We need a six-axis, floor-standing industrial robot arm for customers who load presses and spot-weld car bodies. They want 175 kg at the wrist, 2.8 m of reach to the wrist centre, and up to 1,206 N m on axes 4 and 5, because grippers and weld guns stick out a long way. From the floor up, speeds are 100, 90, 90, 150, 120 and 190°/s, and travels are ±180, −65 to +80, −180 to +70, ±300, ±120 and ±300°. The tool should come back to within half a millimetre. Plan on 1,500 a year.

The tool face is ISO 9409-1-160-11-M12. Drives and controls sit in a separate 400 V cabinet, whose cables end in size 16 B plugs, and the line can spare 3.8 kW per robot on average. Customers bolt it to a concrete floor. Its foot, connectors included, has to fit a 1.2 m square, and the whole thing, with whatever it stands on, must stay under 2.2 t for their cranes. Halls run from 5 to 45 °C with dust and splashes, but nobody hoses it down. Gripper users also want a few power and signal lines on the upper arm.

Aim for a factory cost of €28,000 without the cabinet. We have the usual heavy-machinery setup: assembly, paint, welding, sheet metal, machining centres, lathes, round grinding, hobbing and heat treatment, though no gear-tooth grinder. Within reach are suppliers for mouldings, rubber, electronics, springs, extrusions, forgings, pressings, sintered parts, and castings of every sort, plus the drive and bearing catalogues.

# The design

**What full reach asks of the shoulder**

The payload weighs 175 × 9.81 = 1,717 N. I put the shoulder 320 mm ahead of axis 1 and 780 mm up, with a 1,075 mm lower arm, a 200 mm offset at the elbow and 1,408 mm on to the wrist centre. Stretched out, the wrist centre is 2.48 m ahead of the shoulder. Load and wrist moment then ask 1,717 × 2.48 + 1,206 = 5.5 kN m. The moving arm, which I budget at about 700 kg, adds some 8 kN m. Axis 2 would have to hold about 13.5 kN m.

Without help, that doubles the reducer and the holding current, against an average of 3.8 kW. A counterweight that gives back 7.5 kN m at 0.5 m behind the shoulder weighs 1.5 t, which breaks the 2.2 t limit. A spring balancer does it in about 250 kg, so I take springs.

The balancer swings low at the rear of the frame and pulls on a pin 230 mm from axis 2. Three nested springs, of 26, 20 and 16 mm wire, share a 320 mm bore. From Gd⁴/8D³n their rates are 31, 17 and 12 N/mm. Fully forward they are pressed in by 547 mm: 60.4 × 547 = 33 kN, at a lever of 228 mm, gives 7.5 kN m. The outer spring alone would give only 17 kN. By estimate, axis 2 is left with 6.47 kN m at worst.

For the elbow, the alternative is a parallel link with its motor at the shoulder. Such a linkage folds flat within 180°, and axis 3 needs 250°. So motor and reducer 3 sit at the elbow.

**Six drives from three motors**

Axes 1 to 3 use one type of motor, of 30 N m, and axes 5 and 6 another, of 7 N m; axis 4 has 11 N m. Fewer types help the cost. Axes 1, 2, 3 and 6 get bought cycloidal reducers with their own main bearings:

- Axis 2: 30 × 265 × 0.85 = 6.76 kN m; the reducer allows 6.75, against 6.47.
- Axis 3: the reducer allows 6.0 kN m, against an estimated 5.76.
- Axis 1 carries no weight, only inertia, about 3,400 kg m² stretched out. A peak of 2.5 × 3,200 N m brings it to 100°/s in about 0.7 s.
- Axis 6: 600 N m.

Motor 1 stands 170 mm off centre and drives a hollow reducer through a 22/114 gear pair, so the harness can rise through a 96 mm sleeve in the middle. A fixed stop would cost axis 1 part of its ±180°. A pin that tips to either side lets the frame pass the half turn first.

**A wrist the cables can pass through**

For axes 4 and 5, two more cycloidal reducers would give less play. At €28,000 I would rather make spur gears: it saves 3,000 bought reducers a year, and the motors can stand beside the cable path. Axis 4 has stages of 16/94, 17/85 and 17/80, or 138.2 to 1: 11 × 138.2 × 0.94 = 1,429 N m. Axis 5 has 13/135, 12/70 and 13/43, or 200 to 1: 1,318 N m.

The wheels and pinion shafts are 16MnCr5, hobbed and case-hardened. As we can't grind flanks, I leave play for the quench: 0.16 mm in each last mesh. The lay shafts run on fixed centres in ground seats, so no mesh is set at assembly.

The last wheel of axis 5 is also a pivot of the tilt housing. Ten M10 screws clamp it through a diamond-coated shim: 10 × 48 kN × 0.029 m × 0.4 = 5.6 kN m, against a peak of 3.3.

The upper arm turns as a hollow shaft. A plastic liner stands still inside its rear part, as far as the extender, and keeps the cables off the turning metal there. Their ±300° of twist spreads over about 1.7 m and ends at a clamp in the wrist.

**Iron where it carries, sheet where it covers**

The links that carry the load are sand-cast ductile iron. At 1,500 a year the patterns pay, and ribs, bosses and cable windows come with the casting. Aluminium would be lighter, but has well under half the stiffness. The lower arm is a box of 12 mm wall, about 320 mm deep at mid-length. Castings carry 4 mm of stock on most of their machined faces, and bearing and reducer seats are ground where the fit needs it.

The gear covers and wrist covers are cast A356. Both gear covers hold shaft bearings, so they sit on dowels, one in a hole and one in a slot, over thin gasket paper that lets the screws take full torque. Flat covers and the connector box are laser-cut 3 mm steel, heavier where screws need thread; the lids over the electrics sit on rubber gaskets. The one moulding made to our drawing is the cable mouth.

The robot stands on a flame-cut plate of 50.8 mm with six anchor holes and six threads for levelling screws.

**Cables**

Each motor has a power, a brake and a resolver cable. Motors 1 to 4 take theirs through split entry plates that grip each jacket. Motor 6 is plugged in the open behind the tilt housing, then covered. The resolver board and the brake-release board sit behind one cover under motor 2. Three power cores, an earth and eight signal cores run to sockets on the upper arm.

**Putting it together**

Reducer 1 goes into the frame, and both go onto the base. The connector box, reducer 2, motor 2 and the lower arm follow. The balancer is closed in a press and pinned. Then come the elbow with reducer 3, the tube with its bearings and gears, the extender, the wrist housing, and the tilt housing with both pivots. The harness is laid before motor 6 goes in. Covers, oil and calibration finish it. Motor 4 sits high enough for motor 3 to be drawn out under it.

**Check against the brief**

- Reach: met. Axis 2 ends at 80°, so the wrist centre gets to 320 + 1,075 × sin 80° + √(1,408² + 200²) = 2,801 mm. With an extender of 250 mm it would stop at 2,785 mm, 15 mm short, so the extender is 266 mm long. The 16 mm cost axis 2 some 70 N m and axis 3 some 60, of which the load takes 1,717 × 0.016 = 27 N m each and the iron the rest; the sums above include them.
- Payload: to be tested. Axes 2 and 3 have about 4% in hand, on estimated weights. A spring force 4% low would use that up on axis 2, so weights and spring tolerance must be settled before release.
- 1,206 N m at the wrist: met by drive torque on axis 4, with 1,429 N m. On axis 5 it isn't shown: 1,318 N m is 9% more, but on an assumed gear efficiency, and the tilt housing's own weight comes out of it. Both have to be worked out. Gear life is to be tested, as unground flanks bear less evenly, and so is the bending that reducer 6 takes in its own bearings, once checked against its catalogue limit.
- Travels: met. Stops stand just beyond on axes 1 to 3; axes 4 to 6 rely on the controller. Halting the loaded arm from full speed on these stops: missed. The dampers of axes 2 and 3 take only a slow overrun, and with the load 0.7 m beyond the wrist centre, axis 1 alone brings ½ × (3,400 + 175 × (3.5² − 2.8²)) × 1.75² = 6.4 kJ to its bare pin. The energy on each axis, the stroke and force of its damper and the metal behind it have still to be worked out. Longer dampers may need more room beyond the travels, and on axis 2 the balancer springs must not go solid there. Neither such stops nor ground wrist gears are in the model that follows, and it can't be released before the stops are put right and the buyer has answered on the gears. How long the cables last at ±300° is to be tested.
- Speeds: to be tested. The motors must turn at up to 4,010 rpm. Their torque curves must show that first, as 5.5 kW at 30 N m is only 1,750 rpm. Full torque at full speed on axis 2 is 6,750 × 1.57 / 0.85 = 12.5 kW from a 5.5 kW motor, so it lasts only seconds.
- Return within 0.5 mm: missed where the wrist load reverses, to be tested elsewhere. The gears of axis 5 are cut with about 8 arcmin of play; I expect about 5 to be left after the quench, which is 1 mm at 0.7 m. With the tool square to the upper arm, axis 4 goes from about 6 arcmin to 4 and adds 0.8 mm crosswise: √(1² + 0.8²) = 1.3 mm in all. Ground flanks would allow less play on both axes, but we would have to buy them in, and a first set must show that gears and bearings together then keep to 0.5 mm. So I ask the buyer: may these gears cost more, or will 1.3 mm do where the load reverses?
- 400 V: met, as all six motors are 400 V types. Average of 3.8 kW: to be tested, after a sum over a typical work cycle.
- Mass: met by estimate, at 1,700 + 240 = 1,940 kg against 2,200.
- Floor space: met, at 1,067 × 980 mm with the connectors; of the 1,200 mm, 133 are left for the cabinet's plugs. The anchors' pull has to be calculated, and their hold in the concrete is to be tested.
- Tool face, 16 B plugs, lines on the upper arm: met, with eleven M12 threads on a 160 mm circle, two inlets and two M23 sockets. While axis 2 or 3 holds, up to 13.6 A runs through 16 A contacts; whether their derating at 45 °C allows that is still to be checked.
- Dust, splashes and 5 to 45 °C: to be tested. Gear cases and the lids over the electrics have gaskets, but I claim no IP rating.
- Cost: not costed; quotes and shop hours must be set against the €28,000 before release. Spur gears, shared motors, unground flanks and sand castings serve it.

Three trade-offs remain. With the curvature of the wire, the springs see about 790 MPa fully forward and could take a set. As 20 mm of it would use up what axis 2 has in hand (60.4 × 20 × 0.228 = 275 N m), the spring maker presets and shot-peens all three, and their free length of 835 mm is measured after that. What they still lose in service is to be tested, and their fatigue life between 20 and 33 kN is yet to be calculated. The balancer housing may hide voids in its thick bosses, so the first casting is sectioned there. And several joint edges are left for deburring by hand.

design.py (build123d, millimetres) builds the pieces and their assembly, and ends with product, the parts list, where each made piece names the folder of its shop programs. Its other words: bodies: what moves as one, the first standing still; joins: how the copies of a body hold; joints: a tree, each at 0 in the pose drawn; loops: pins that close a linkage; couples: gears, screws, belts and cables; springs: their two ends; order: each copy with the way it comes from, and how far; show: about six seconds of the product at work; stands: false if it is held, hung or bolted down; mounted: what a wall, door or bench holds; yearly: how many are made in a year; spec: the ratings, loads, sizes and flows of such a product; drives: what moves each axis; tools: tool points with their payload; harnesses: wires and cables with their ends, holds and runs, cut to length. Part 1 of 5:

FILE: design.py
"""Six-axis floor robot, 2.8 m reach, 175 kg payload.

Every link has its own frame: x forward, y to the robot's left, z up, with all axes at zero.
A casting is drawn as poured; its seats, flats and holes are listed once and cut from it.
"""

import math
from collections import defaultdict
from dataclasses import dataclass, replace
from functools import cache

from build123d import *


# ---------------------------------------------------------------- axes
SHOULDER_X, SHOULDER_Z = 320, 780
LOWER_ARM = 1075
ELBOW_OFFSET = 200
UPPER_ARM = 1408
FLANGE_X = 200
POSE = {1: 0, 2: -42.5, 3: 64, 4: 0, 5: 68.5, 6: 0}
RANGE = {1: (-180, 180), 2: (-65, 80), 3: (-180, 70), 4: (-300, 300), 5: (-120, 120), 6: (-300, 300)}
SPEED = {1: 100, 2: 90, 3: 90, 4: 150, 5: 120, 6: 190}
PAYLOAD_KG, WRIST_TORQUE = 175, 1206

# ---------------------------------------------------------------- shop sizes
STOCK = 4  # on machined faces of castings
LEAD_IN = 0.8
SEAL_LEAD, SEAL_ANGLE = 2, 30  # the lead-in that an O-ring passes: depth, angle to the axis
PLAY = 0.05  # off the diameter of a spigot or a running shaft
TIGHT = 0.02  # on the diameter of a bearing's seat; twice that under a taper roller bearing
GLUE_GAP = 0.03  # on the diameter of a seat that takes retaining compound
SLOT_PLAY, SLOT_ROOM = 0.02, 1  # round the second of two dowels: across its slot, and each way along it
GASKET, GASKET_FREE = 1.2, 1.5
PAPER, PAPER_FREE = 0.45, 0.5  # gasket paper, where the screws are tightened to full torque
GROOVE = {2: (2.7, 1.5), 3: (4, 2.3)}  # O-ring cord: width and depth of its groove
GROMMET, GROMMET_GRIP = 12, 1.5
SHEET = 3.04
PITCH = {3: 0.5, 4: 0.7, 5: 0.8, 6: 1, 8: 1.25, 10: 1.5, 12: 1.75, 16: 2, 20: 2.5, 24: 3}
CLEARANCE = {3: 3.4, 4: 4.5, 5: 5.5, 6: 6.6, 8: 9, 10: 11, 12: 13.5, 16: 17.5}
CAP_HEAD = {3: (5.5, 2.5), 4: (7, 3), 5: (8.5, 4), 6: (10, 5), 8: (13, 6), 10: (16, 8), 12: (18, 10), 16: (24, 14)}  # ISO 4762: head, key

X, Y, Z = Vector(1, 0, 0), Vector(0, 1, 0), Vector(0, 0, 1)
AXES = {"x": X, "y": Y, "z": Z}
CUT = Mode.SUBTRACT


def spot(axis, level, u=0, v=0):
    """The point at that level along an axis; u and v are the two other coordinates, in the order x, y, z."""
    return Vector({"x": (level, u, v), "y": (u, level, v), "z": (u, v, level)}[axis])


def pressed(d):
    """The shaft for a shrink fit in a hole of this size."""
    return d + min(round(0.0018 * d, 2), 0.09)


def spots(axis, level, points):
    return [spot(axis, level, *p) for p in points]


def polar(radius, angle, centre=(0, 0)):
    return centre[0] + radius * math.cos(math.radians(angle)), centre[1] + radius * math.sin(math.radians(angle))


def heading(a, b):
    return math.degrees(math.atan2(b[1] - a[1], b[0] - a[0]))


def circle(radius, count, centre=(0, 0), start=0):
    return [polar(radius, start + 360 * k / count, centre) for k in range(count)]


def triples(radius, start, spread):
    """Four groups of three on a circle."""
    return [polar(radius, start + 90 * k + step) for k in range(4) for step in (-spread, 0, spread)]


def corners(u, v, centre=(0, 0)):
    return [(centre[0] + a * u, centre[1] + b * v) for a, b in ((1, 1), (-1, 1), (-1, -1), (1, -1))]


def oblong(u0, u1, v0, v1, radius=0):
    return [(u0, v0, radius), (u1, v0, radius), (u1, v1, radius), (u0, v1, radius)]


def octagon(width, corner, radius, centre=(0, 0), turn=0):
    reach, half = math.hypot(width / 2, width / 2 - corner), math.degrees(math.atan2(width / 2 - corner, width / 2))
    return [(*polar(reach, turn + 90 * k + side * half, centre), radius) for k in range(4) for side in (-1, 1)]


def inset(points, by, least=3):
    """A convex, anticlockwise outline (u, v, corner radius), moved inward."""
    moved = []
    for before, here, after in zip(points[-1:] + points, points, points[1:] + points):
        p = Vector(here[:2])
        a, b = Z.cross(p - Vector(before[:2])).normalized(), Z.cross(Vector(after[:2]) - p).normalized()
        q = p + (a + b) * (by / (1 + a.dot(b)))
        moved.append((q.X, q.Y, max(here[2] - by, least)))
    return moved


def facing(at, up, toward=None):
    """The place at a point with its z along up and its x along toward."""
    return Location(Plane(Vector(at), x_dir=toward, z_dir=up))


def point(place, *at):
    return (place * Pos(Vector(*at))).position


def way(place, direction):
    return point(place, direction) - place.position


@dataclass(frozen=True)
class Hole:
    """A drilled hole from its mouth; up points out of the metal. With thread, d is tapped so deep."""
    at: Vector
    up: Vector
    d: float
    depth: float
    thread: float = 0
    pitch: float = 0
    reamed: bool = False


@dataclass(frozen=True)
class Seat:
    """A round milled face or bore from its floor; cored is the cast hole in it. A fit has a lead-in, a long one if it is sealed, and a fine one is ground."""
    at: Vector
    up: Vector
    d: float
    depth: float = STOCK
    cored: float = 0
    fit: bool = False
    fine: bool = False
    sealed: bool = False

    @property
    def lead(self):
        """The width and depth of the lead-in."""
        return (SEAL_LEAD * math.tan(math.radians(SEAL_ANGLE)), SEAL_LEAD) if self.sealed else (LEAD_IN, LEAD_IN)


@dataclass(frozen=True)
class Flat:
    """A milled face inside a convex outline; band is the width of a rim that has no metal within it."""
    axis: str
    side: int
    level: float
    points: list
    depth: float = STOCK
    band: float = 0

    @property
    def up(self):
        return AXES[self.axis] * self.side


def tapped(places, up, size, thread, pitch=0):
    pitch = pitch or PITCH[size]
    return [Hole(at, up, size, thread + math.ceil(2 * pitch), thread, pitch) for at in places]


@dataclass(frozen=True)
class Bolts:
    """A set of cap screws: where their heads bear, and what they clamp before their thread begins."""
    size: int
    length: int
    grip: float
    up: Vector
    heads: list

    def clear(self, depth=0):
        return [Hole(at, self.up, CLEARANCE[self.size], (depth or self.grip) + 0.5) for at in self.heads]

    def tapped(self):
        return tapped([at - self.up * self.grip for at in self.heads], self.up, self.size, math.ceil(self.length - self.grip + 1.5 * PITCH[self.size]))

    def sunk(self, depth, room=4):
        return [Seat(at, self.up, CAP_HEAD[self.size][0] + room, depth) for at in self.heads]

    def moved(self, place):
        return replace(self, up=way(place, self.up), heads=[point(place, at) for at in self.heads])


@dataclass(frozen=True)
class Gear:
    module: float
    teeth: int
    z0: float
    z1: float
    shift: float = 0
    backlash: float = 0.05  # off each tooth as hobbed

    @property
    def radius(self):
        return self.module * self.teeth / 2

    @property
    def tip(self):
        return self.radius + self.module * (1 + self.shift)


@dataclass(frozen=True)
class Bearing:
    name: str
    bore: float
    d: float
    width: float

    @property
    def tight(self):
        return TIGHT * (2 if "taper" in self.name else 1)

    @property
    def journal(self):
        return self.bore + self.tight

    @property
    def seat(self):
        return self.d - self.tight


@dataclass(frozen=True)
class Motor:
    """AC servo motor with brake and resolver. Its flange face is z = 0, and its shaft points to -z."""
    name: str
    width: int
    length: int
    flange: int
    spigot: int
    shaft: int
    bolt_circle: int
    screw: int
    kw: float
    torque: float
    amps: float
    kg: float

    @property
    def bolts(self):
        return Bolts(self.screw, 5 * round((self.flange + 1.5 * self.screw) / 5), self.flange, Z, spots("z", self.flange, circle(self.bolt_circle / 2, 4, start=45)))

    @property
    def boxed(self):
        """A motor that stands in the open has its sockets in a well of its cover; a wrist motor has them on its side."""
        return self.width > 100

    @property
    def entry(self):
        """The place on the cover's side where the cables come in."""
        return facing((self.width / 2, 0, self.length - 28), X, Y)

    @property
    def sockets(self):
        """The mouths of the power, brake and resolver sockets, from the entry."""
        pitch, height = (18, -PLUG_WELL) if self.boxed else (15, 6)
        return [Vector(k * pitch, 0, height) for k in (0, -1, 1)]


@dataclass(frozen=True)
class Reducer:
    """Two-stage cycloidal reducer with its own main bearings. Its output face is z = 0, and its input is at +z."""
    name: str
    carrier: int
    body: int
    flange: int
    flange_z: tuple
    length: int
    bore: int
    case_screws: tuple  # count, size, length, bolt circle
    output_screws: tuple  # count, size, length, bolt circle, grip
    sun: int
    ratio: float
    torque: int
    kg: float

    @property
    def case_bolts(self):
        count, size, length, d = self.case_screws
        return Bolts(size, length, self.flange_z[1] - self.flange_z[0], -Z, spots("z", self.flange_z[0], circle(d / 2, count, start=180 / count)))

    @property
    def output_bolts(self):
        count, size, length, d, grip = self.output_screws
        return Bolts(size, length, grip, -Z, spots("z", -grip, circle(d / 2, count)))

    @property
    def cord(self):
        return 3 if self.body > 200 else 2

    @property
    def crank_circle(self):
        return (self.carrier + self.bore) / 4 - 6

    @property
    def levels(self):
        """Where the room for the two discs begins and ends."""
        return round(0.38 * self.length), round(0.78 * self.length)


# ---------------------------------------------------------------- bought drives; catalogue sizes
MAIN_MOTOR = Motor("Main motor", 172, 250, 20, 130, 28, 200, 10, 5.5, 30, 16, 26)
ARM_MOTOR = Motor("Arm motor", 140, 245, 18, 95, 24, 165, 8, 3, 11, 6.4, 16)
WRIST_MOTOR = Motor("Wrist motor", 100, 175, 11, 70, 19, 115, 6, 1.8, 7, 4.6, 7)
MOTORS = {1: MAIN_MOTOR, 2: MAIN_MOTOR, 3: MAIN_MOTOR, 4: ARM_MOTOR, 5: WRIST_MOTOR, 6: WRIST_MOTOR}
SPIGOT_LENGTH = 7
PLUG_WELL, ENTRY_PLATE = 34, oblong(-41, 41, -22, 22, 5)
ENTRY_BOLTS = Bolts(5, 20, 12, Z, spots("z", 12, circle(35, 2)))
POWER_CABLES = {1: (2.5, 10.1), 2: (4, 11.9), 3: (4, 11.9), 4: (1, 7.5), 5: (0.75, 6.9), 6: (0.75, 6.9)}  # mm2, diameter
BRAKE_CABLE, RESOLVER_CABLE = 5.7, 5
REDUCERS = {
    1: Reducer("Reducer 1", 280, 330, 400, (27, 57), 125, 116, (24, 12, 50, 366), (18, 16, 70, 230, 45), 130, 35.6, 3200, 92),
    2: Reducer("Reducer 2", 260, 310, 376, (22, 57), 140, 36, (32, 12, 60, 344), (18, 16, 65, 210, 40), 33, 265, 6750, 88),
    3: Reducer("Reducer 3", 250, 300, 360, (20, 55), 109, 34, (28, 12, 60, 330), (18, 16, 60, 200, 37), 31, 241, 6000, 67),
    6: Reducer("Reducer 6", 116, 138, 178, (16, 36), 62, 20, (16, 8, 35, 159), (8, 10, 25, 72, 12), 17, 105, 600, 9),
}
PLANET_WIDTH = 14
FRONT_BEARING = Bearing("taper roller bearing 32928", 140, 190, 32)
REAR_BEARING = Bearing("taper roller bearing 32924", 120, 165, 29)
TILT_BEARING = Bearing("taper roller bearing 32916", 80, 110, 20)
CENTRE_BEARING = Bearing("thin ball bearing 61826", 130, 165, 18)
EYE_BEARING = Bearing("sealed spherical roller bearing BS2 2209", 45, 85, 28)
PIVOT_BEARING = Bearing("sealed needle bearing 2RS NA4908", 40, 62, 23)
NJ2205, NJ205, NJ204 = (Bearing(f"cylindrical roller bearing {name}", *sizes) for name, *sizes in (("NJ2205", 25, 52, 18), ("NJ205", 25, 52, 15), ("NJ204", 20, 47, 14)))
SMALL_SEAL, LARGE_SEAL, TILT_SEAL = (110, 130, 12), (170, 200, 15), (80, 100, 7)  # DIN 3760: shaft, bore, width
TILT_SHIM = (90, 110, 0.5)  # DIN 988; its thickness is picked to preload the bearings of axis 5
END_FLOAT = 0.5  # of a lay shaft
MIDDLE_PLAY, LAST_PLAY = 0.06, 0.08  # off each tooth of the second and of the third stage
PLUG_THREAD, PLUG_PITCH, PLUG_LENGTH = 20, 1.5, 12  # DIN 908
DRAIN_THREAD, DRAIN_LENGTH = 12, 8  # DIN 906
BUFFER_LENGTH, BUFFER_WIDTH, BUFFER_HEIGHT, BUFFER_BACK = 60, 44, 30, 5
BUFFER_BOLTS = Bolts(6, 16, BUFFER_BACK, Z, spots("z", BUFFER_BACK, circle(17, 2)))
OVERRUN = 0.6  # degrees from the end of a range to its damper
STANDOFF_D, STANDOFF = 7.1, {4: 6}  # self-clinching; thread: length
CLIP_FOOT = 3

# ---------------------------------------------------------------- base
DRUM_R, DRUM_TOP, NECK_R = 352, 165, 165
BASE_TOP = 215
FOOT = [(185, 139, 8), (392, 139, 12), (392, 360, 45), (185, 360, 14)]
FOOT_HEIGHT = 38
ANCHORS = corners(255, 295) + corners(335, 215)
ANCHOR_Z, ANCHOR_SEAT, ANCHOR_WASHER = FOOT_HEIGHT - 2, 54, (25, 44, 4)
BASE_PLATE = 50.8  # the nearest stock plate to 50
PLATE_CHAMFER = 1  # round its flame-cut top edge
JACK_HOLES = corners(358, 326) + corners(308, 334)
STOP_PADS = range(-150, 151, 15)
SPOUT_X, SPOUT_Z = -398, 85
SPOUT = oblong(-128, 128, SPOUT_Z - 62, SPOUT_Z + 62, 20)
SPOUT_WINDOW = oblong(-88, 88, SPOUT_Z - 32, SPOUT_Z + 38, 20)
STOP_X, STOP_PIVOT_Z, STOP_D, STOP_DOWEL = -262, 196, 32, 16
STOP_LUG_Z = 282  # the frame's lug reaches 15 below the rim of the leaning pin, so it always meets the flank
SUMP_D, BASE_DRAIN = 192, facing((0, -196, 192), -Y)
REDUCER_1_AT = Pos(0, 0, BASE_TOP)
CEILING = BASE_TOP - REDUCERS[1].output_bolts.grip
FLOOR_PLATE_D, FLOOR_PLATE_Z = 636, 12
FLOOR_BOLTS = Bolts(6, 12, SHEET, -Z, spots("z", FLOOR_PLATE_Z - SHEET, circle(306, 6, start=30)))
SLEEVE_PILOT = SMALL_SEAL[0] + 2
SLEEVE_BOLTS = Bolts(6, 20, 8, -Z, spots("z", CEILING - 8, circle(67, 4, start=45)))
BOX_BACK, BOX_HALF, BOX_Z = -600, 280, (8, 182)
RIM_THICK, RIM_WIDTH = 6.35, 26
RIM_Z = BOX_Z[1] - SHEET - GASKET - RIM_THICK
SPOUT_SCREW_Y, PANEL_WINDOW = 102, oblong(-108, 108, 48, 132, 6)  # a straight driver reaches the screws through the window
BOX_BOLTS = Bolts(8, 16, SHEET + PAPER, -X, spots("x", SPOUT_X - SHEET, corners(SPOUT_SCREW_Y, 31, (0, SPOUT_Z))))
EARTH_LUG, EARTH_WASHER = 1, (6.4, 11, 0.7)
EARTH_GRIP = PAPER + SHEET + EARTH_WASHER[2] + EARTH_LUG
EARTH_BOLT = Bolts(6, 16, EARTH_GRIP, -X, [Vector(SPOUT_X + PAPER - EARTH_GRIP, SPOUT_SCREW_Y, SPOUT_Z)])  # bonds the box by a toothed washer on a bare land, and the base by its thread
BOX_MIDDLE = ((SPOUT_X + BOX_BACK) / 2, sum(BOX_Z) / 2)
LID_BOLTS = Bolts(5, 10, SHEET + GASKET, Z, spots("z", BOX_Z[1], [p for y in (BOX_HALF - 17, 88) for p in corners(84, y, (BOX_MIDDLE[0], 0))]))
INLETS = [facing((BOX_BACK, y, BOX_MIDDLE[1]), -X, Z) for y in (190, -190)]
BLANKING_BOLTS = Bolts(4, 10, SHEET + GASKET, -X, spots("x", BOX_BACK - GASKET - SHEET, corners(108, 52, (0, 90))))
INLET_BOLTS = Bolts(4, 10, 4, Z, spots("z", 4, corners(51.5, 16)))  # bulkhead housing, size 16 B

# ---------------------------------------------------------------- frame
SHOULDER = (SHOULDER_X, SHOULDER_Z)
SKIRT_Z = BASE_TOP + REDUCERS[1].flange_z[1]
SKIRT_R, DECK_R, DECK_Z = 212, 238, 415
DISC_R, DISC_Y = 243, (-73, 35)
DOME_R, DOME_Y = 168, 80
PINION_1, CENTRE_WHEEL = Gear(2.5, 22, -56, -32), Gear(2.5, 114, 145, 167)
CENTRE_BEARING_Z = BASE_TOP + CENTRE_WHEEL.z1 + 2  # between the shoulders of centre gear and frame
CENTRE_SEAL_Z = CENTRE_BEARING_Z + CENTRE_BEARING.width + 1
GEAR_ROOF, CENTRE_BOSS, SLEEVE_TOP = 388, 422, 426
MOTOR_1_ANGLE = 130
MOTOR_1_XY = polar(PINION_1.radius + CENTRE_WHEEL.radius, MOTOR_1_ANGLE)
MOTOR_1_AT = Pos(*MOTOR_1_XY, DECK_Z) * Rot(0, 0, MOTOR_1_ANGLE - 80)
MOTOR_1_PAD, MOTOR_2_PAD = octagon(MAIN_MOTOR.width + 4, 14, 8, MOTOR_1_XY, MOTOR_1_ANGLE - 80), octagon(MAIN_MOTOR.width + 4, 16, 10, SHOULDER)
MOTOR_2_Y = 178
MOTOR_2_AT = facing(spot("y", MOTOR_2_Y, *SHOULDER), Y, -Z)
HUB_Y = DISC_Y[0] - REDUCERS[2].flange_z[1]
REDUCER_2_AT = facing(spot("y", HUB_Y, *SHOULDER), Y, X)
PEDESTAL = [(335, 60, 235, -130, 90), (400, 66, 320, -160, 100), (470, 72, 388, -122, 90), (560, 78, 460, -84, 50), (690, 100, 520, -62, 26)]  # z, x0, x1, y0, y1
BOARD_BOX = [(150, 568, 16), (150, 430, 40), (228, 358, 40), (295, 358, 60), (395, 425, 90), (448, 520, 24), (402, 568, 24)]
BOARD_BOX_Y, BOARD_COVER = 140, 6.35
BOARD_RIM = BOARD_BOX_Y - GASKET
BOARD_ROOM = [(172, 546, 16), (172, 440, 20), (255, 410, 30), (345, 428, 30), (405, 515, 16), (385, 546, 16)]  # with its three cable windows
REAR_WINDOW, LEFT_WINDOW, RIGHT_WINDOW = oblong(-48, 44, 440, 545, 24), oblong(66, 124, 462, 540, 20), oblong(208, 290, 388, 505, 20)
BOARD_COVER_BOLTS = Bolts(6, 16, BOARD_COVER + GASKET, Y, spots("y", BOARD_BOX_Y + BOARD_COVER, [(163, 555), (161, 442), (262, 369), (383, 432), (431, 518), (330, 557)]))
HOSE_BRACKET_Y = 82
HOSE_BRACKET_BOLTS = Bolts(8, 16, SHEET, Y, spots("y", HOSE_BRACKET_Y + SHEET, [(138, 750), (152, 690)]))
LIFTING_EYE = (378, 1003)
EYE_SADDLE = [heading(SHOULDER, LIFTING_EYE) + side * 9 for side in (-1, 1)]  # the wall that parts the eye from the oil of axis 2
FRAME_PLUGS = [facing(spot("y", DOME_Y, *polar(r, a, SHOULDER)), Y) for r, a in ((128, 90), (128, 270), (134, 30))] + [facing((-152, 18, DECK_Z - STOCK), Z), facing((0, DECK_R, 362), Y)]
DOME_TAPS, SKIRT_PADS = [(x, 890) for x in (290, 385)], (98, 112)
STOP_2_R, STOP_2_Y = 232, -97
BUFFERS_2 = (58, 90)  # the faces of its two dampers, as angles on the lower arm
BLOCK_GROOVES = (70, 78)  # across the block between them

# ---------------------------------------------------------------- balancer
PIVOT, BALANCER_Y = (-349, 638), -190
CRANK = (-223, -56)  # the rod's pin on the lower arm
CRADLE_X, EAR_IN, EAR_OUT = -242, 190, 252
CRADLE_FOOT = (-275, -35, 324, 402)  # y and z of the bolted face
CRADLE_BOLTS = Bolts(16, 70, 42, -X, spots("x", CRADLE_X - 42, [(-252, 381), (-252, 346), (-188, 346), (-122, 346), (-58, 346), (-58, 381)]))
CRADLE_DOWELS = [(-215, 378), (-95, 378)]
CAN_R, CAN_WALL, CAN_REAR, CAN_FLOOR, CAN_NOSE = 173, 13, -162, 357, 388
CAN_FLANGE_R, CAN_FLAT_R, CAN_COVER = 195, 178, 20
CAN_END = CAN_REAR - 5  # the floor of the cover's recess for the piston
CAN_FLATS = [[(*polar(v, a + 90, polar(u, a)), 10) for u, v in corners(14, 96, (CAN_FLAT_R + 14, 0))] for a in range(45, 360, 90)]  # what is off flange and cover between the groups of screws
TRUNNION_Y = 188
ROD_D, ROD_BORE, GUIDE_D = 70, 33, 30  # rod
EYE_R, EYE_WIDTH, EYE_NECK = 60, 44, 90
ROD_LENGTH, PISTON_HEIGHT, PISTON_HUB = 528, 13, 45
ROD_BUSH, GUIDE_BUSH = (ROD_D, 75, 40), (GUIDE_D, 34, 40)  # ISO 3547, lined with PTFE to run dry: bore, outside, length
WIPER, THRUST_WASHER, THRUST_PLAY = (ROD_D, 80, 7), (20, 36, 1.5), 0.15
WIPER_Z = 351  # the rod's end stays 6 ahead of its lip
CAN_BOSS = WIPER_Z - ROD_BUSH[2] - 5
OUTER_SPRING, MIDDLE_SPRING, INNER_SPRING = (310, 26, 6.5), (240, 20, 9), (182, 16, 12)  # outside, wire, active coils
SPRING_STEP, SPRING_ROOM = 16, 2.5  # each spring is centred at both ends by a step: its height, and the room a side
SPRING_FREE = 835  # once preset and shot-peened; 20 kN upright and 33 kN fully forward; with the rated load and wrist moment at full reach, axis 2 holds 6.47 kN m at most, and axis 3 5.76
SPRING_GUIDE, GUIDE_FLANGE = (186, 196, 240), 3  # the sleeve between the middle and the inner spring: bore, outside, length
CAN_BOLTS = Bolts(12, 40, CAN_COVER, -Z, spots("z", CAN_REAR - CAN_COVER, triples(179, 0, 18)))
CAP_BOLTS = Bolts(10, 25, 12, -Z, spots("z", CAN_REAR - CAN_COVER - 12, circle(80, 4, start=45)))

# ---------------------------------------------------------------- lower arm
ELBOW = (0, LOWER_ARM)
ARM_WALL = 12
ARM_ROWS = [  # z, rear x, front x, outer y, inner y
    (-20, -140, 160, -204, -133), (110, -122, 200, -268, -132), (250, -104, 212, -310, -132), (400, -120, 200, -320, -132), (540, -143, 182, -321, -133),
    (660, -163, 167, -321, -141), (770, -178, 162, -320, -184), (880, -189, 168, -317, -235), (980, -194, 181, -313, -238), (1075, -195, 194, -309, -238)]
HUB_R, HEAD_R = 186, 200
HEAD_Y, HEAD_OUT = -237, -320
HEAD_DENT = oblong(-298, -260, LOWER_ARM - 3, LOWER_ARM + 21, 11)
FORK_GAP, FORK_EAR = 56, 30
ARM_BOSSES = [(102, 402), (-44, 402), (-44, 548)]
ARM_WINDOW = oblong(-4, 62, 436, 526, 24)
ELBOW_CAP_D = 296
ELBOW_CAP_BOLTS = Bolts(6, 12, SHEET, -Y, spots("y", HEAD_OUT - SHEET, circle(ELBOW_CAP_D / 2 - 10, 4, ELBOW, 45)))
STOP_3_R, STOP_3_Y = 222, -209
STOP_3_LUG = (27, 43)  # its two ends, as angles on the arm housing

# ---------------------------------------------------------------- arm housing and axis 4; gear levels are x
TUBE_AXIS = (0, ELBOW_OFFSET)
REDUCER_3_AT = facing((0, HEAD_Y, 0), Y, X)
BARREL_R, BARREL_Y = 188, HEAD_Y + REDUCERS[3].flange_z[1]
BARREL_END, MOTOR_3_Y, BARREL_CEILING = -90, -80, -109
MOTOR_3_AT = facing((0, MOTOR_3_Y, 0), Y, X)
NOSE_R, NOSE_X = 126, 236
CASE_FRONT, CASE_FLOOR, CASE_RIM, COVER_BACK = -96, -120, -194, -277
COVER_RIM, COVER_FLOOR, COVER_FLANGE = CASE_RIM - PAPER, -233, 12
GEAR_CASE = [(333, 62, 36), (333, 268, 40), (150, 392, 70), (-170, 392, 168), (-170, 42, 48), (120, 42, 300)]
PINION_4, WHEEL_4A = Gear(1.5, 16, -42, -25, 0.2), Gear(1.5, 94, -137, -123, -0.2)
PINION_4A, WHEEL_4B = Gear(2, 17, -231, -203, 0, MIDDLE_PLAY), Gear(2, 85, -230, -205, 0, MIDDLE_PLAY)
PINION_4B, WHEEL_4 = Gear(3, 17, -182, -140, 0, LAST_PLAY), Gear(3, 80, -180, -141, 0, LAST_PLAY)
FRONT_BEARING_X, REAR_BEARING_X = 184, -119
TUBE_R, TUBE_BORE, WHEEL_4_BORE, TUBE_NUT = 86, 94, 116, (120, 2, 20)
WHEEL_4_HUB = (200, -202)  # diameter and rear end; its shrink fit carries 3.9 kN m
LINER_BUSH_D, LINER_BUSH_Z, LIP_R = 132, (625, 645), 57  # the extender's lip keeps the bush in
TUBE_END, EXTENDER, JOINT_R = 640, 266, 114
JOINT_SPIGOT, JOINT_PLAY, JOINT_FLANGE = 150, 0.11, 28  # the spigots fit H8/f8
JOINT_WASHER, LAND_TURN = (13, 20, 2), 45  # ISO 7092, hardened; each three lie on a bare, milled land between two ribs
JOINT_BOLTS = Bolts(12, 50, JOINT_FLANGE, -Z, spots("z", -JOINT_FLANGE, triples(100, LAND_TURN, 16)))
JOINT_DOWEL = (100, 0)
MOUTH_R, LINER_D, LINER_WALL = 97, 85, 2.5
MOUTH_EAR, MOUTH_BOSS, LIMITER_D = 4, 2 * MOUTH_R + 34, 10
MOUTH_BOLTS = Bolts(6, 16, MOUTH_EAR + 1, -Z, spots("z", COVER_BACK - MOUTH_EAR - 1, circle(104, 3)))
BRACKET_X, BRACKET_Y = 40, -84
BRACKET_BOLTS = Bolts(8, 20, SHEET, Y, spots("y", BRACKET_Y + SHEET, [(-72, -132), (-8, -146)]))
BRACKET_BOSS = facing(sum(BRACKET_BOLTS.heads, Y * 6) / 2, Y)  # stands between them, in a notch of the bracket
CUSTOMER_SOCKETS = [facing((BRACKET_X, y, -262), X, Y) for y in (50, 135)]


def apex(a, b, from_a, from_b):
    """The point at these distances from a and b, to the right of the line a to b."""
    span = math.dist(a, b)
    return polar(from_a, heading(a, b) - math.degrees(math.acos((from_a ** 2 + span ** 2 - from_b ** 2) / (2 * from_a * span))), a)


MOTOR_4_YZ = (242, 158)  # high enough for motor 3 to be drawn out under it
SHAFT_4B = polar(WHEEL_4.radius + PINION_4B.radius, 18, TUBE_AXIS)
SHAFT_4A = apex(SHAFT_4B, MOTOR_4_YZ, WHEEL_4B.radius + PINION_4A.radius, WHEEL_4A.radius + PINION_4.radius)
MOTOR_4_AT = facing(spot("x", CASE_FRONT, *MOTOR_4_YZ), X, -Z)
GEAR_COVER_BOLTS = Bolts(8, 25, 11 + PAPER, -X, spots("x", COVER_RIM - 11, [(322, 98), (322, 180), (319, 256), (240, 318), (132, 379), (0, 381), (-114, 333), (-159, 200), (-155, 76), (-20, 53), (110, 54), (230, 63)]))
GEAR_COVER_DOWELS = [(322, 138), (-159, 140)]
GEAR_COVER_PLUGS = [facing(spot("x", COVER_BACK, *p), -X) for p in ((150, 306), (-120, 92))]
GEAR_COVER_DENTS, GEAR_COVER_TAPS = [(124, 334), (-112, 128)], [(85, 344), (55, 344), (-98, 280), (108, 140)]
FACET_Y, FACET_DROP, FACET_TAP = 122, 14, Vector(COVER_BACK + 10, 235, 116)
CASE_BOSS = facing((CASE_RIM + 4, 197, 40), -X)
FINGER_AT, FINGER_WIDTH, FINGER_REACH = facing((-170, 140, 38), -Z, -X), 18, (60, 72)  # the finger that keeps the harness under the gear case
FINGER_BOLT = Bolts(8, 16, SHEET, Z, [Z * SHEET])

# ---------------------------------------------------------------- wrist, about the wrist centre; gear levels are -y
WRIST_REAR = TUBE_END + EXTENDER - UPPER_ARM
FORK_IN, FORK_OUT, FORK_R, CROTCH_X = 92, 122, 116, -192
BULKHEAD_X, BULKHEAD_WINDOW = WRIST_REAR + 16, oblong(-24, 24, -24, 24, 20)  # with its grommet it shuts the motor room off from the open tube
WRIST_DRAINS = [Hole(spot("x", BULKHEAD_X - 4, *polar(JOINT_R, a)), spot("x", 0, *polar(1, a)), 6, 48) for a in range(14, 360, 90)]  # let out what runs down the tube
WRIST_BUNDLE, MOTOR_6_BUNDLE = 17, 13  # across the six cables in bulkhead and clamp, and across the three that go on
TILT_HALF, TILT_REAR = 89, -55
WRIST_SIDE = [(-452, -52, 24), (-330, -FORK_R, 150), (FORK_R, -FORK_R, 115), (FORK_R, FORK_R, 115), (-330, FORK_R, 150), (-452, 52, 24)]
GEAR_SIDE = [(-354, -50, 30), (-271, -FORK_R, 90), (FORK_R, -FORK_R, 115), (FORK_R, FORK_R, 115), (-271, FORK_R, 90), (-354, 50, 30)]
CABLE_RIM, CABLE_COVER_Y = FORK_OUT + GASKET, 187
PAN_RIM, PAN_FLOOR, PAN_OUT, PAN_FLANGE = FORK_OUT + PAPER, 208, 233, 10
WHEEL_5, PINION_5B = Gear(4, 43, 125, 177, -0.35, LAST_PLAY), Gear(4, 13, 124, 179, 0.35, LAST_PLAY)  # 1150 MPa on the flanks at the rated torque
WHEEL_5B, PINION_5A = Gear(2.5, 70, 179, 205, -0.4, MIDDLE_PLAY), Gear(2.5, 12, 178, 206, 0.4, MIDDLE_PLAY)
WHEEL_5A, PINION_5 = Gear(1, 135, 124, 139, -0.3), Gear(1, 13, -52, -35, 0.3)
SHAFT_5B = (-WHEEL_5.radius - PINION_5B.radius, 0)
SHAFT_5A = (SHAFT_5B[0] - WHEEL_5B.radius - PINION_5A.radius, 0)
MOTOR_5_XZ, MOTOR_5_Y = (SHAFT_5A[0] - WHEEL_5A.radius - PINION_5.radius, 0), -88
MOTOR_5_AT = facing(spot("y", MOTOR_5_Y, *MOTOR_5_XZ), Y, -X)
MOTOR_6_X, OUTPUT_6_X = 55, 172
MOTOR_6_AT = facing((MOTOR_6_X, 0, 0), -X, Y)
REDUCER_6_AT = facing((OUTPUT_6_X, 0, 0), -X, Z)
HUB_5, HUB_5_PILOT, HUB_5_CONE = TILT_HALF - 5, 75, 7  # from its pilot a 20 degree cone leads each pivot into its seal
TILT_SEAL_Y = FORK_IN + 2  # the shoulder that the seal is pressed to
FRICTION_SHIM = (40, 73, 0.15)
WHEEL_5_BOLTS = Bolts(10, 75, 59, -Y, spots("y", -HUB_5 - 59, circle(29, 10)))
TRUNNION_BOLTS = Bolts(6, 55, 44, Y, spots("y", HUB_5 + 44, circle(31, 6, start=30)))
PAN_BOLTS = Bolts(6, 20, 9 + PAPER, -Y, spots("y", -PAN_RIM - 9, [(x, s * z) for x, z in ((100, 41), (41, 100), (-60, 108), (-150, 108), (-244, 107), (-334, 55.5)) for s in (1, -1)]))
PAN_DOWELS = [(-10, 108), (-195, -108)]
CABLE_COVER_BOLTS = Bolts(8, 40, 26 + GASKET, Y, spots("y", CABLE_RIM + 26, [(96, 0), (-112, 92), (-112, -92), (-395, 58), (-395, -58)]))
TILT_BACK, MOTOR_6_POCKET = oblong(-76, 76, -68, 68, 26), oblong(-57, 57, -57, 57, 11)
TILT_RIM, TILT_COVER_END = TILT_REAR - GASKET, -130  # the cover of motor 6
TILT_COVER_BOLTS = Bolts(5, 20, 8 + GASKET, -X, spots("x", TILT_RIM - 8, corners(67.5, 36)))
LEAD_WAY, PLUG_ROOM = oblong(50, 66, -11, 11, 5), oblong(44, 65, -24, 24, 4)  # beside motor 6: its cables run back from the trunnion, and its plugs lie under the cover
TRUNNION_BORE, TRUNNION_GLAND, GREASE_RING = 48, 100, (80.1, 108, 0.3)
TOOL_D, TOOL_CIRCLE, TOOL_RECESS = 200, 160, 100  # ISO 9409-1-160-11-M12

# ---------------------------------------------------------------- the links, as posed
BASE = Pos(0, 0, BASE_PLATE) * Rot(0, 0, 90)
FRAME = BASE * Rot(0, 0, POSE[1])
ARM = FRAME * Pos(SHOULDER_X, 0, SHOULDER_Z) * Rot(0, POSE[2], 0)
HOUSING = ARM * Pos(0, 0, LOWER_ARM) * Rot(0, POSE[3], 0)
ON_AXIS_4 = facing(spot("x", 0, *TUBE_AXIS), X, Y)
WRIST = HOUSING * Pos(UPPER_ARM, 0, ELBOW_OFFSET) * Rot(POSE[4], 0, 0)
TILT = WRIST * Rot(0, POSE[5], 0)
TOOL = TILT * Rot(POSE[6], 0, 0)


def balancer_line(angle):
    """Length and slope of the line from the balancer's pivot to its pin, at this angle of axis 2."""
    pin = point(Pos(SHOULDER_X, 0, SHOULDER_Z) * Rot(0, angle, 0), spot("y", 0, *CRANK)) - spot("y", 0, *PIVOT)
    return pin.length, math.degrees(math.atan2(pin.Z, pin.X))


def balancer_at(slope):
    return Pos(spot("y", BALANCER_Y, *PIVOT)) * Rot(0, 90 - slope, 0)


ROD_OUT, ROD_SLOPE = balancer_line(POSE[2])
CAN = FRAME * balancer_at(ROD_SLOPE)
PISTON_Z = ROD_OUT - EYE_NECK - ROD_LENGTH
ROD = CAN * Pos(0, 0, PISTON_Z)
SPRING_FITTED = CAN_FLOOR - PISTON_Z - PISTON_HEIGHT  # 288 fully forward and 261 with the damper pressed flat; solid at 224, where EN 13906 asks 44 to spare


# ================================================================ features
def bends(points):
    """For each corner (u, v, radius) of a closed outline: where its arc begins, its middle, and where it ends. A negative radius is a chamfer."""
    found = []
    for before, here, after in zip(points[-1:] + points, points, points[1:] + points):
        p, radius = Vector(here[:2]), here[2] if len(here) > 2 else 0
        a, b = ((Vector(other[:2]) - p).normalized() if radius else Vector() for other in (before, after))
        if radius <= 0:
            found.append((p - a * radius, None, p - b * radius))
            continue
        half = math.acos(a.dot(b)) / 2
        found.append((p + a * (radius / math.tan(half)), p + (a + b).normalized() * (radius / math.sin(half) - radius), p + b * (radius / math.tan(half))))
    return found


def sketch(points, lay):
    """A face inside straight lines and corner arcs; lay puts (u, v) in space."""
    arcs, edges = [[None if p is None else lay(p.X, p.Y) for p in bend] for bend in bends(points)], []
    for (start, middle, end), following in zip(arcs, arcs[1:] + arcs):
        if middle is not None:
            edges.append(Edge.make_three_point_arc(start, middle, end))
        edges += [Edge.make_line(a, b) for a, b in [(start, end)] * (middle is None) + [(end, following[0])] if (b - a).length > 1e-6]
    return Face(Wire(edges))


def section(axis, level, points):
    return sketch(points, lambda u, v: spot(axis, level, u, v))


def slab(axis, low, high, points, edge=0, mode=Mode.ADD):
    """An outline extruded between two levels, its two rims rounded by edge."""
    solid = Solid.extrude(section(axis, low, points), AXES[axis] * (high - low))
    if edge:
        rims = solid.edges().group_by(Axis((0, 0, 0), AXES[axis]))
        solid = solid.fillet(edge, rims[0] + rims[-1])
    add(solid, mode=mode)


def lofted(axis, rows, smooth=False, mode=Mode.ADD):
    """A body through rows of (level, outline)."""
    loft([section(axis, level, points) for level, points in rows], ruled=not smooth, mode=mode)


def spun(profile, place=Location()):
    return Solid.revolve(section("y", 0, profile), 360, Axis.Z).moved(place)


def turned(profile, axis="z", centres=((0, 0),), mode=Mode.ADD):
    """A profile (radius, level, corner radius) revolved about an axis through each centre."""
    add([spun(profile, facing(spot(axis, 0, *c), AXES[axis])) for c in centres], mode=mode)


def ring(bore, d, low, high):
    return [(bore / 2, low), (d / 2, low), (d / 2, high), (bore / 2, high)]


def boss(d, root, top):
    """A round boss with draft and a soft edge."""
    return [(0, root), (d / 2 + abs(top - root) * 0.05, root), (d / 2, top, 2), (0, top)]


def stepped(start, outside, inside=(), gear=None):
    """The profile of a turned piece from steps (diameter, end level), with a lead-in on every outer corner but a gear's rim."""
    def side(steps):
        return [p for (d, end), begin in zip(steps, [start] + [s[1] for s in steps]) for p in ((d / 2, begin), (d / 2, end))]

    plain, profile = side(outside) + side(inside or [(0, outside[-1][1])])[::-1], []
    for before, here, after in zip(plain[-1:] + plain, plain, plain[1:] + plain):
        p = Vector(here)
        a, b = Vector(before) - p, Vector(after) - p
        size = 0 if gear and here[0] == gear.tip else min(LEAD_IN, 0.4 * a.length, 0.4 * b.length)
        profile += [tuple(p + leg.normalized() * size)[:2] for leg in (a, b)] if here[0] and b.cross(a).Z > 0 and size > 0.15 else [here]
    return profile


def coned(profile, d, end, drop, length):
    """The profile with a long cone, which opens a seal's lip, in place of the lead-in at that end of a diameter."""
    swap = {(d / 2 - LEAD_IN, end): (d / 2 - drop, end), (d / 2, end + math.copysign(LEAD_IN, length)): (d / 2, end + length)}
    return [next((new for old, new in swap.items() if math.dist(old, p) < 1e-6), p) for p in profile]


def cutter(feature):
    """The room that a hole, seat or flat takes."""
    if isinstance(feature, Flat):
        return Solid.extrude(section(feature.axis, feature.level, feature.points), feature.up * (feature.depth + 0.5))
    r, depth = feature.d / 2, feature.depth
    if isinstance(feature, Seat):
        top = [(r, depth - feature.lead[1]), (r + feature.lead[0], depth), (0, depth)] if feature.fit else [(r, depth + 0.5), (0, depth + 0.5)]
        return spun([(0, 0), (r, 0), *top], facing(feature.at, feature.up))
    core = tap_drill(feature) / 2
    wall = [(r, -feature.thread), (core, -feature.thread)] if feature.thread else []
    return spun([(0, 0.5), (r, 0.5), *wall, (core, -depth), (0, -depth - 0.6 * core)], facing(feature.at, feature.up))


def tap_drill(hole):
    return round(hole.d - hole.pitch + 0.01, 1)


def machine(features):
    """Cuts the flats and seats, then the holes."""
    for kind in ((Flat, Seat), Hole):
        if rooms := [cutter(f) for f in features if isinstance(f, kind)]:
            add(rooms, mode=CUT)


def teeth(gear):
    """The face of a 20 degree involute gear, with a tooth on +x."""
    pressure = math.radians(20)
    base, root = gear.radius * math.cos(pressure), gear.tip - 2.25 * gear.module
    thick = gear.module * (math.pi / 2 + 2 * gear.shift * math.tan(pressure)) - gear.backlash

    def half(radius):
        roll = math.acos(min(base / radius, 1))
        return math.degrees(thick / (2 * gear.radius) + math.tan(pressure) - pressure - math.tan(roll) + roll)

    foot, step, edges = max(base, root + 0.35 * gear.module), 360 / gear.teeth, []
    toe = half(foot) + math.degrees((0.1 if foot == base else 0.2) * gear.module / root)
    radii = [foot, foot + 0.45 * (gear.tip - foot), gear.tip]
    for k in range(gear.teeth):
        rise, fall = ([polar(r, k * step + side * half(r)) for r in radii] for side in (-1, 1))
        floor = [polar(root, k * step + toe), polar(root, (k + 1) * step - toe)]
        edges += [Edge.make_three_point_arc(*rise), Edge.make_line(rise[2], fall[2]), Edge.make_three_point_arc(*fall[::-1]), Edge.make_line(*floor)]
        edges += [Edge.make_line(fall[0], floor[0]), Edge.make_line(floor[1], polar(foot, (k + 1) * step - half(foot)))]
    return Face(Wire(edges)).moved(Pos(0, 0, gear.z0))


def toothed(gear):
    """Gives the rim of a blank its teeth."""
    core = gear.tip - 2.25 * gear.module - 0.15
    turned(ring(2 * core, 2 * gear.tip + 2, gear.z0, gear.z1), mode=CUT)
    extrude(Face(teeth(gear).outer_wire(), [Wire.make_circle(core, Plane.XY.offset(gear.z0))]), gear.z1 - gear.z0, dir=Z)


def dowel_holes(places, up, d, depth):
    return [Hole(at, up, d, depth, reamed=True) for at in places]


def hole_and_slot(axis, level, centres, d, depth):
    """For two dowels that stand in the other piece: a reamed hole locates, and a slot that points at it clocks."""
    first, second = centres
    along = heading(first, second)
    half = (d + SLOT_PLAY) / 2
    slot = [(*polar(v, along + 90, polar(u, along, second)), half) for u, v in corners(half + SLOT_ROOM, half)]
    return [*dowel_holes([spot(axis, level, *first)], AXES[axis], d, depth), Flat(axis, 1, level - depth, slot, depth)]


def plug_ports(places, depth, thread=PLUG_LENGTH + 3):
    """A spot face and a tapped port into the oil space for each plug."""
    return [f for p in places for f in (Seat(p.position, way(p, Z), 36), Hole(p.position, way(p, Z), PLUG_THREAD, depth, thread, PLUG_PITCH))]


def drain_ports(places, depth):
    return [Hole(p.position, way(p, Z), DRAIN_THREAD, depth, DRAIN_LENGTH + 4, PLUG_PITCH) for p in places]


def zero_marks(*marks):
    """Each axis is at zero where its two marks (place, up) line up; they are drilled, not plates."""
    return [Hole(Vector(at), up, 5, 2) for at, up in marks]


def ring_groove(place, bore, cord, cored):
    """A step in a joint face, whose other half squeezes the O-ring by a quarter."""
    width, depth = GROOVE[cord]
    return Seat(point(place, 0, 0, -depth), way(place, Z), bore + 2 * width, depth, cored)


def motor_seat(motor, place, cored=True):
    up, depth = way(place, Z), SPIGOT_LENGTH + 1
    return [Seat(place.position - up * depth, up, motor.spigot, depth, (motor.spigot - 2 * STOCK) * cored, fit=True, sealed=True), *motor.bolts.moved(place).tapped()]


def pinion_way(motor, place, wall):
    """The hole from the gear side of a wall to a motor's seat."""
    return Seat(point(place, 0, 0, -SPIGOT_LENGTH), -way(place, Z), motor.shaft + 20, wall - SPIGOT_LENGTH)


def bearing_seat(axis, side, mouth, centre, bearing, face=0):
    """A blind seat whose shoulder touches the outer ring only; in a cover its boss is faced, and it leaves the shaft its end float."""
    up, depth = AXES[axis] * side, bearing.width + END_FLOAT * bool(face)
    floor = spot(axis, mouth, *centre) - up * depth
    return [Seat(spot(axis, mouth, *centre), up, face)] * bool(face) + [Seat(floor, up, bearing.seat, depth, fit=True, fine=True), Seat(floor - up, up, bearing.d - 8, 1)]


def case_face(reducer, place):
    return place * facing(Z * reducer.flange_z[1], -Z)


def case_seat(reducer, place, face):
    """The face, O-ring groove, pilot bore and tapped holes that take a reducer's case."""
    seat, cored = case_face(reducer, place), reducer.body - 2 * STOCK
    groove = ring_groove(seat, reducer.body, reducer.cord, cored)
    return [Seat(seat.position, groove.up, face, cored=cored), groove, Seat(point(seat, 0, 0, -28), groove.up, reducer.body, 28 - groove.depth, cored, True, True),
            *reducer.case_bolts.moved(place).tapped()]


def case_room(reducer, level):
    """The start of the cored room round a reducer's case, whose output face is at that level."""
    r, mouth = reducer.body / 2, level + reducer.flange_z[1]
    return [(0, mouth - 9), (r - STOCK, mouth - 9), (r - STOCK, mouth + 18), (r + 2, mouth + 24), (r + 2, level + reducer.length + 4, -2)]


def output_seat(reducer, place, face, cored):
    """The recess that takes a reducer's carrier, and the face and holes for its screws."""
    up, bolts = way(place, Z), reducer.output_bolts
    return [Seat(point(place, 0, 0, 5), up, face, cored=cored), Seat(place.position, up, reducer.carrier, 5, cored, True),
            Seat(point(place, 0, 0, -bolts.grip), -up, reducer.output_screws[3] + 32, cored=cored), *bolts.moved(place).clear()]


def sector(inner, outer, first, last, centre=(0, 0), radius=4):
    """A block between two radii and two angles."""
    return [(*polar(r, a, centre), radius) for r, a in ((inner, first), (outer, first), (outer, last), (inner, last))]


def behind(radius, angle, side, by, centre=(0, 0)):
    """The point so far behind a radial face; side 1 looks anticlockwise."""
    return polar(by, angle - 90 * side, polar(radius, angle, centre))


def buffer_at(radius, angle, side, level, centre=(0, 0)):
    """The place of a damper whose face is radial at that angle, so that it meets such a block flat."""
    return facing(spot("y", level, *behind(radius, angle, side, BUFFER_HEIGHT, centre)), spot("y", 0, *polar(1, angle + 90 * side)), spot("y", 0, *polar(1, angle)))


def stop_radii(radius):
    return radius - BUFFER_LENGTH / 2 - 2, radius + BUFFER_LENGTH / 2 + 2


def studs(places, size, thread):
    return [hole for p in places for hole in tapped([p.position], way(p, Z), size, thread)]


# ---------------------------------------------------------------- harness clamps: link, bore, place of the screw (the loop lies toward its x)
CLIPS = {
    "base": ("base", 32, facing((-265, -30, 112), -Z, Y)),
    "frame": ("frame", 32, facing((105, -30, 476), Z, Y)),
    "shoulder": ("frame", 30, facing((236, -202, 418), Z, X)),
    "arm": ("lower arm", 30, facing((46, -250, 481), Y, -X)),
    "elbow": ("arm housing", 30, facing((-180, -70, 38), -Z, -X)),
    "case": ("arm housing", 24, facing((-180, 80, 38), -Z, -X)),
    "nose": ("arm housing", 12, facing((185, NOSE_R + 10, ELBOW_OFFSET), Y, X)),
    "wrist": ("wrist", WRIST_BUNDLE, facing((-420, -11.5, 22.5), Y, -Z)),
}


# Link, axis, level, window, and the harness's place and size in it
GROMMETS = {
    "Spout": ("base", "x", -376, SPOUT_WINDOW, (0, 92, 31.5)),
    "Rear": ("frame", "x", 81, REAR_WINDOW, (1, 494, 34)),
    "Left": ("frame", "x", 155, LEFT_WINDOW, (97, 502, 23)),
    "Right": ("frame", "y", -92, RIGHT_WINDOW, (254, 452, 30)),
    "Wrist": ("wrist", "x", BULKHEAD_X, BULKHEAD_WINDOW, (0, 0, WRIST_BUNDLE)),
}


def clips_on(link):
    return [place for body, _, place in CLIPS.values() if body == link]


def clip_post(name, height):
    add(spun(boss(22, -height, 0), CLIPS[name][2]))

# ================================================================ base
@cache
def base_casting():
    with BuildPart() as foot:
        lofted("z", [(z, inset(FOOT, by)) for z, by in ((-STOCK, 0), (FOOT_HEIGHT - 5, 1), (FOOT_HEIGHT, 5))])
        slab("x", 192, 214, [(230, 10), (352, 10), (352, 48, 15), (300, 158, 20), (230, 158)], edge=6)
        slab("y", 146, 168, [(260, 10), (385, 10), (385, 48, 15), (322, 158, 20), (260, 158)], edge=6)
        slab("z", FOOT_HEIGHT - 8, FOOT_HEIGHT + 6, oblong(200, 335, 342, 354, 5), edge=3)  # the bead along its edge
    with BuildPart() as pad:
        extrude(section("z", DRUM_TOP - 9, oblong(232, 330, -21, 21, 7)), 23, dir=Z, taper=6)
    with BuildPart() as base:
        turned([(0, -STOCK), (DRUM_R, -STOCK), (DRUM_R - 11, DRUM_TOP, 14), (200, DRUM_TOP + 6, 40), (NECK_R, 205, 25), (NECK_R, BASE_TOP + 5 + STOCK), (0, BASE_TOP + 5 + STOCK)])
        add([foot.part, foot.part.mirror(Plane.XZ), foot.part.mirror(Plane.YZ), foot.part.rotate(Axis.Z, 180)])
        add(spun(boss(26, -46, 0), BASE_DRAIN))
        slab("z", 150, 240, oblong(STOP_X - 42, STOP_X + 42, -56, 56, 14), edge=6)
        slab("x", SPOUT_X + PAPER - STOCK, -290, SPOUT)
        turned([(0, -9), (325, -9), (323, FLOOR_PLATE_Z - STOCK), (292, FLOOR_PLATE_Z - STOCK), (292, 34, -3), (304, 48, -5), (298, 128, -8), (190, 132, -8), (140, CEILING - STOCK, -3), (51, CEILING - STOCK), (51, 230), (0, 230)], mode=CUT)
        slab("x", SPOUT_X - 9, -270, SPOUT_WINDOW, mode=CUT)
        slab("z", STOP_PIVOT_Z - 22 + STOCK, 250, oblong(STOP_X - 13, STOP_X + 13, -34, 34, 10), mode=CUT)
        clip_post("base", 26)
        turned([(0, -6), (16, -6), (15, 8, -2), (0, 8)], centres=JACK_HOLES, mode=CUT)
        add([pad.part.rotate(Axis.Z, angle) for angle in STOP_PADS])
    return base.part


SLEEVE_FACE = facing(Z * CEILING, -Z)
BASE_CUTS = [
    Flat("z", -1, 0, oblong(-404, 404, -372, 372, 30), band=220),
    Seat(Vector(0, 0, FLOOR_PLATE_Z), -Z, FLOOR_PLATE_D + 4, cored=566),
    *output_seat(REDUCERS[1], REDUCER_1_AT, 2 * NECK_R + 4, 102),
    ring_groove(REDUCER_1_AT, SUMP_D - 2, 3, 102), ring_groove(SLEEVE_FACE, SLEEVE_PILOT, 2, 102),
    Seat(Vector(0, 0, CEILING - 1), Z, SLEEVE_PILOT, BASE_TOP - GROOVE[3][1] - CEILING + 1, 102, True),
    *drain_ports([BASE_DRAIN], 104), Hole(Vector(0, -90, BASE_TOP - GROOVE[3][1]), Z, 8, 22), *zero_marks(((0, NECK_R, 214), Y)),
    *[Seat(at, Z, ANCHOR_SEAT, 2) for at in spots("z", ANCHOR_Z, ANCHORS)],
    *[Hole(at, Z, 25, FOOT_HEIGHT) for at in spots("z", ANCHOR_Z, ANCHORS)],
    Flat("z", 1, STOP_PIVOT_Z - 22, oblong(STOP_X - 17, STOP_X + 17, -38, 38, 10), 66),
    *[Hole(at, Z, 9, FOOT_HEIGHT - 6) for at in spots("z", FOOT_HEIGHT, JACK_HOLES)],
    *dowel_holes([Vector(STOP_X - 42, 0, STOP_PIVOT_Z)], -X, STOP_DOWEL, 76),
    *tapped(spots("z", DRUM_TOP + 14, [polar(312, a) for a in STOP_PADS]), Z, 12, 18),
    Flat("x", -1, SPOUT_X + PAPER, inset(SPOUT, -3), band=46),
    *FLOOR_BOLTS.tapped(), *SLEEVE_BOLTS.tapped(), *BOX_BOLTS.tapped(), *EARTH_BOLT.tapped(), *studs(clips_on("base"), 6, 12)]


def finished(casting, cuts):
    with BuildPart() as piece:
        add(casting)
        machine(cuts)
    return piece.part


def make_base():
    return finished(base_casting(), BASE_CUTS)


# ================================================================ frame
STOPS_2 = (BUFFERS_2[0] - OVERRUN - RANGE[2][1], BUFFERS_2[1] + OVERRUN - RANGE[2][0])


@cache
def frame_casting():
    with BuildPart() as frame:
        turned([(0, SKIRT_Z - STOCK), (SKIRT_R, SKIRT_Z - STOCK), (SKIRT_R + 2, 322, 6), (DECK_R, 328, 6), (DECK_R, 384, 14), (190, DECK_Z - STOCK, 20), (0, DECK_Z - STOCK)])
        slab("z", 338, DECK_Z - 3, [(20, 130, 20), (*polar(278, 110), 16), (*polar(280, 142), 200), (*polar(252, 176), 120), (-236, -60, 10), (-60, -60, 10)], edge=6)
        slab("z", 390, DECK_Z + STOCK, MOTOR_1_PAD)
        turned(boss(146, 400, CENTRE_BOSS))
        slab("x", CRADLE_X - STOCK, -60, oblong(*CRADLE_FOOT, 14))
        slab("z", 330, 396, [(-120, -272, 10), (-20, -272, 60), (150, -165, 10), (-120, -120, 10)], edge=8)
        lofted("z", [(z, oblong(*box, 30)) for z, *box in PEDESTAL], smooth=True)
        turned([(0, DISC_Y[0] - 30), (229, DISC_Y[0] - 30), (193, DISC_Y[0] + 1), (0, DISC_Y[0] + 1)], "y", [SHOULDER], CUT)
        turned([(0, DISC_Y[0] - STOCK), (194, DISC_Y[0] - STOCK), (198, DISC_Y[0] + 3), (DISC_R, DISC_Y[0] + 3, 8), (DISC_R - 4, DISC_Y[1], 18), (DOME_R + 4, DISC_Y[1], 10), (DOME_R, DOME_Y - 2, 14), (0, DOME_Y - 2)], "y", [SHOULDER])
        lofted("y", [(DOME_Y - 8, octagon(MAIN_MOTOR.width + 14, 16, 10, SHOULDER)), (MOTOR_2_Y + STOCK, MOTOR_2_PAD)])
        slab("y", 4, DISC_Y[1] + 3, [(270, 985, 5), (440, 950, 5), (408, 1040, 26), (285, 1040, 14)], edge=4)
        for first in (STOPS_2[0] - 16, STOPS_2[1]):
            slab("y", STOP_2_Y - 21, DISC_Y[1] - 6, sector(*stop_radii(STOP_2_R), first, first + 16, SHOULDER, 6), edge=4)
        slab("y", 20, BOARD_RIM + STOCK, BOARD_BOX)
        slab("z", 384, 418, [(170, -130, 8), (215, -222, 14), (275, -222, 14), (305, -130, 8)], edge=5)
        turned(boss(24, 20, HOSE_BRACKET_Y), "y", [(p.X, p.Z) for p in HOSE_BRACKET_BOLTS.heads])
        slab("z", STOP_LUG_Z, 345, oblong(200, -STOP_X + 18, -14, 14, 8), edge=4)
        add([spun(boss(32, -14, STOCK - 1), place) for place in FRAME_PLUGS])
        # the rib beside motor 1, the lug under the deck, the band on the shoulder's rim, and the notches beside the lifting eye
        slab("x", 22, 38, [(120, 380), (234, 380), (232, 396, 5), (196, DECK_Z - 1, 8), (120, DECK_Z - 1)], edge=3)
        slab("z", 300, 345, oblong(-240, -190, -22, 14, 6), edge=3)
        slab("y", 0, 22, [(*polar(r, a, SHOULDER), c) for r, a, c in ((226, 132, 4), (248, 134, 6), (254, 146, 200), (248, 159, 4), (226, 159, 4))], edge=3)
        for angle in SKIRT_PADS:
            slab("z", 294, 326, sector(SKIRT_R - 6, SKIRT_R + 12, angle - 3.5, angle + 3.5), edge=2)
        for angle in (54, 90):
            slab("y", DISC_Y[1] - 7, DISC_Y[1] + 9, sector(208, 280, angle - 4, angle + 4, SHOULDER, 8), mode=CUT)
        # oil spaces of axes 1 and 2
        turned([*case_room(REDUCERS[1], BASE_TOP), (200, 346, -5), (200, 384, -5), (140, GEAR_ROOF), (57, GEAR_ROOF), (57, 430), (0, 430)], mode=CUT)
        turned([(0, 352), (36, 352, 4), (38, 392), (MAIN_MOTOR.spigot / 2 - STOCK, DECK_Z - 12), (MAIN_MOTOR.spigot / 2 - STOCK, 430), (0, 430)], centres=[MOTOR_1_XY], mode=CUT)
        turned([*case_room(REDUCERS[2], HUB_Y)[:-1], (157, -32, -3), (196, -32), (222, -50, -8), (221, 17, -6), (150, 17, -5), (146, 54, -7), (MAIN_MOTOR.spigot / 2 - STOCK, 54, -6), (MAIN_MOTOR.spigot / 2 - STOCK, 190), (0, 190)], "y", [SHOULDER], CUT)
        slab("y", -24, 24, sector(204, 234, *EYE_SADDLE, SHOULDER, 8), edge=5)
        # board room and its three cable windows
        slab("y", 36, 170, BOARD_ROOM, mode=CUT)
        slab("y", -52, 60, [(175, 543, 16), (175, 443, 20), (255, 414, 30), (325, 440, 30), (395, 515, 16), (378, 543, 16)], edge=10, mode=CUT)
        slab("x", 40, 200, REAR_WINDOW, mode=CUT)
        slab("x", 135, 190, LEFT_WINDOW, mode=CUT)
        slab("y", -142, -30, RIGHT_WINDOW, mode=CUT)
        slab("y", -190, -110, oblong(200, 300, 420, 500, 20), mode=CUT)
        # pockets that keep the walls even
        slab("x", 94, 190, [(-122, 424, 10), (-44, 424, 10), (-44, 500, 10), (-88, 500, 10)], mode=CUT)
        slab("y", -46, 14, [(108, 535), (176, 535), (176, 575, 10), (108, 640, 10)], mode=CUT)
        slab("z", 390, 440, [(212, -60, 14), (275, -60, 14), (275, 100, 14), (218, 100, 14)], mode=CUT)
        slab("z", 354, 420, [(-202, -255, 12), (-66, -255, 8), (-130, -190, 60), (-202, -100, 6)], mode=CUT)
        clip_post("frame", 46)
        turned(ring(0, 30, -10, 50), "y", [LIFTING_EYE], CUT)
    return frame.part
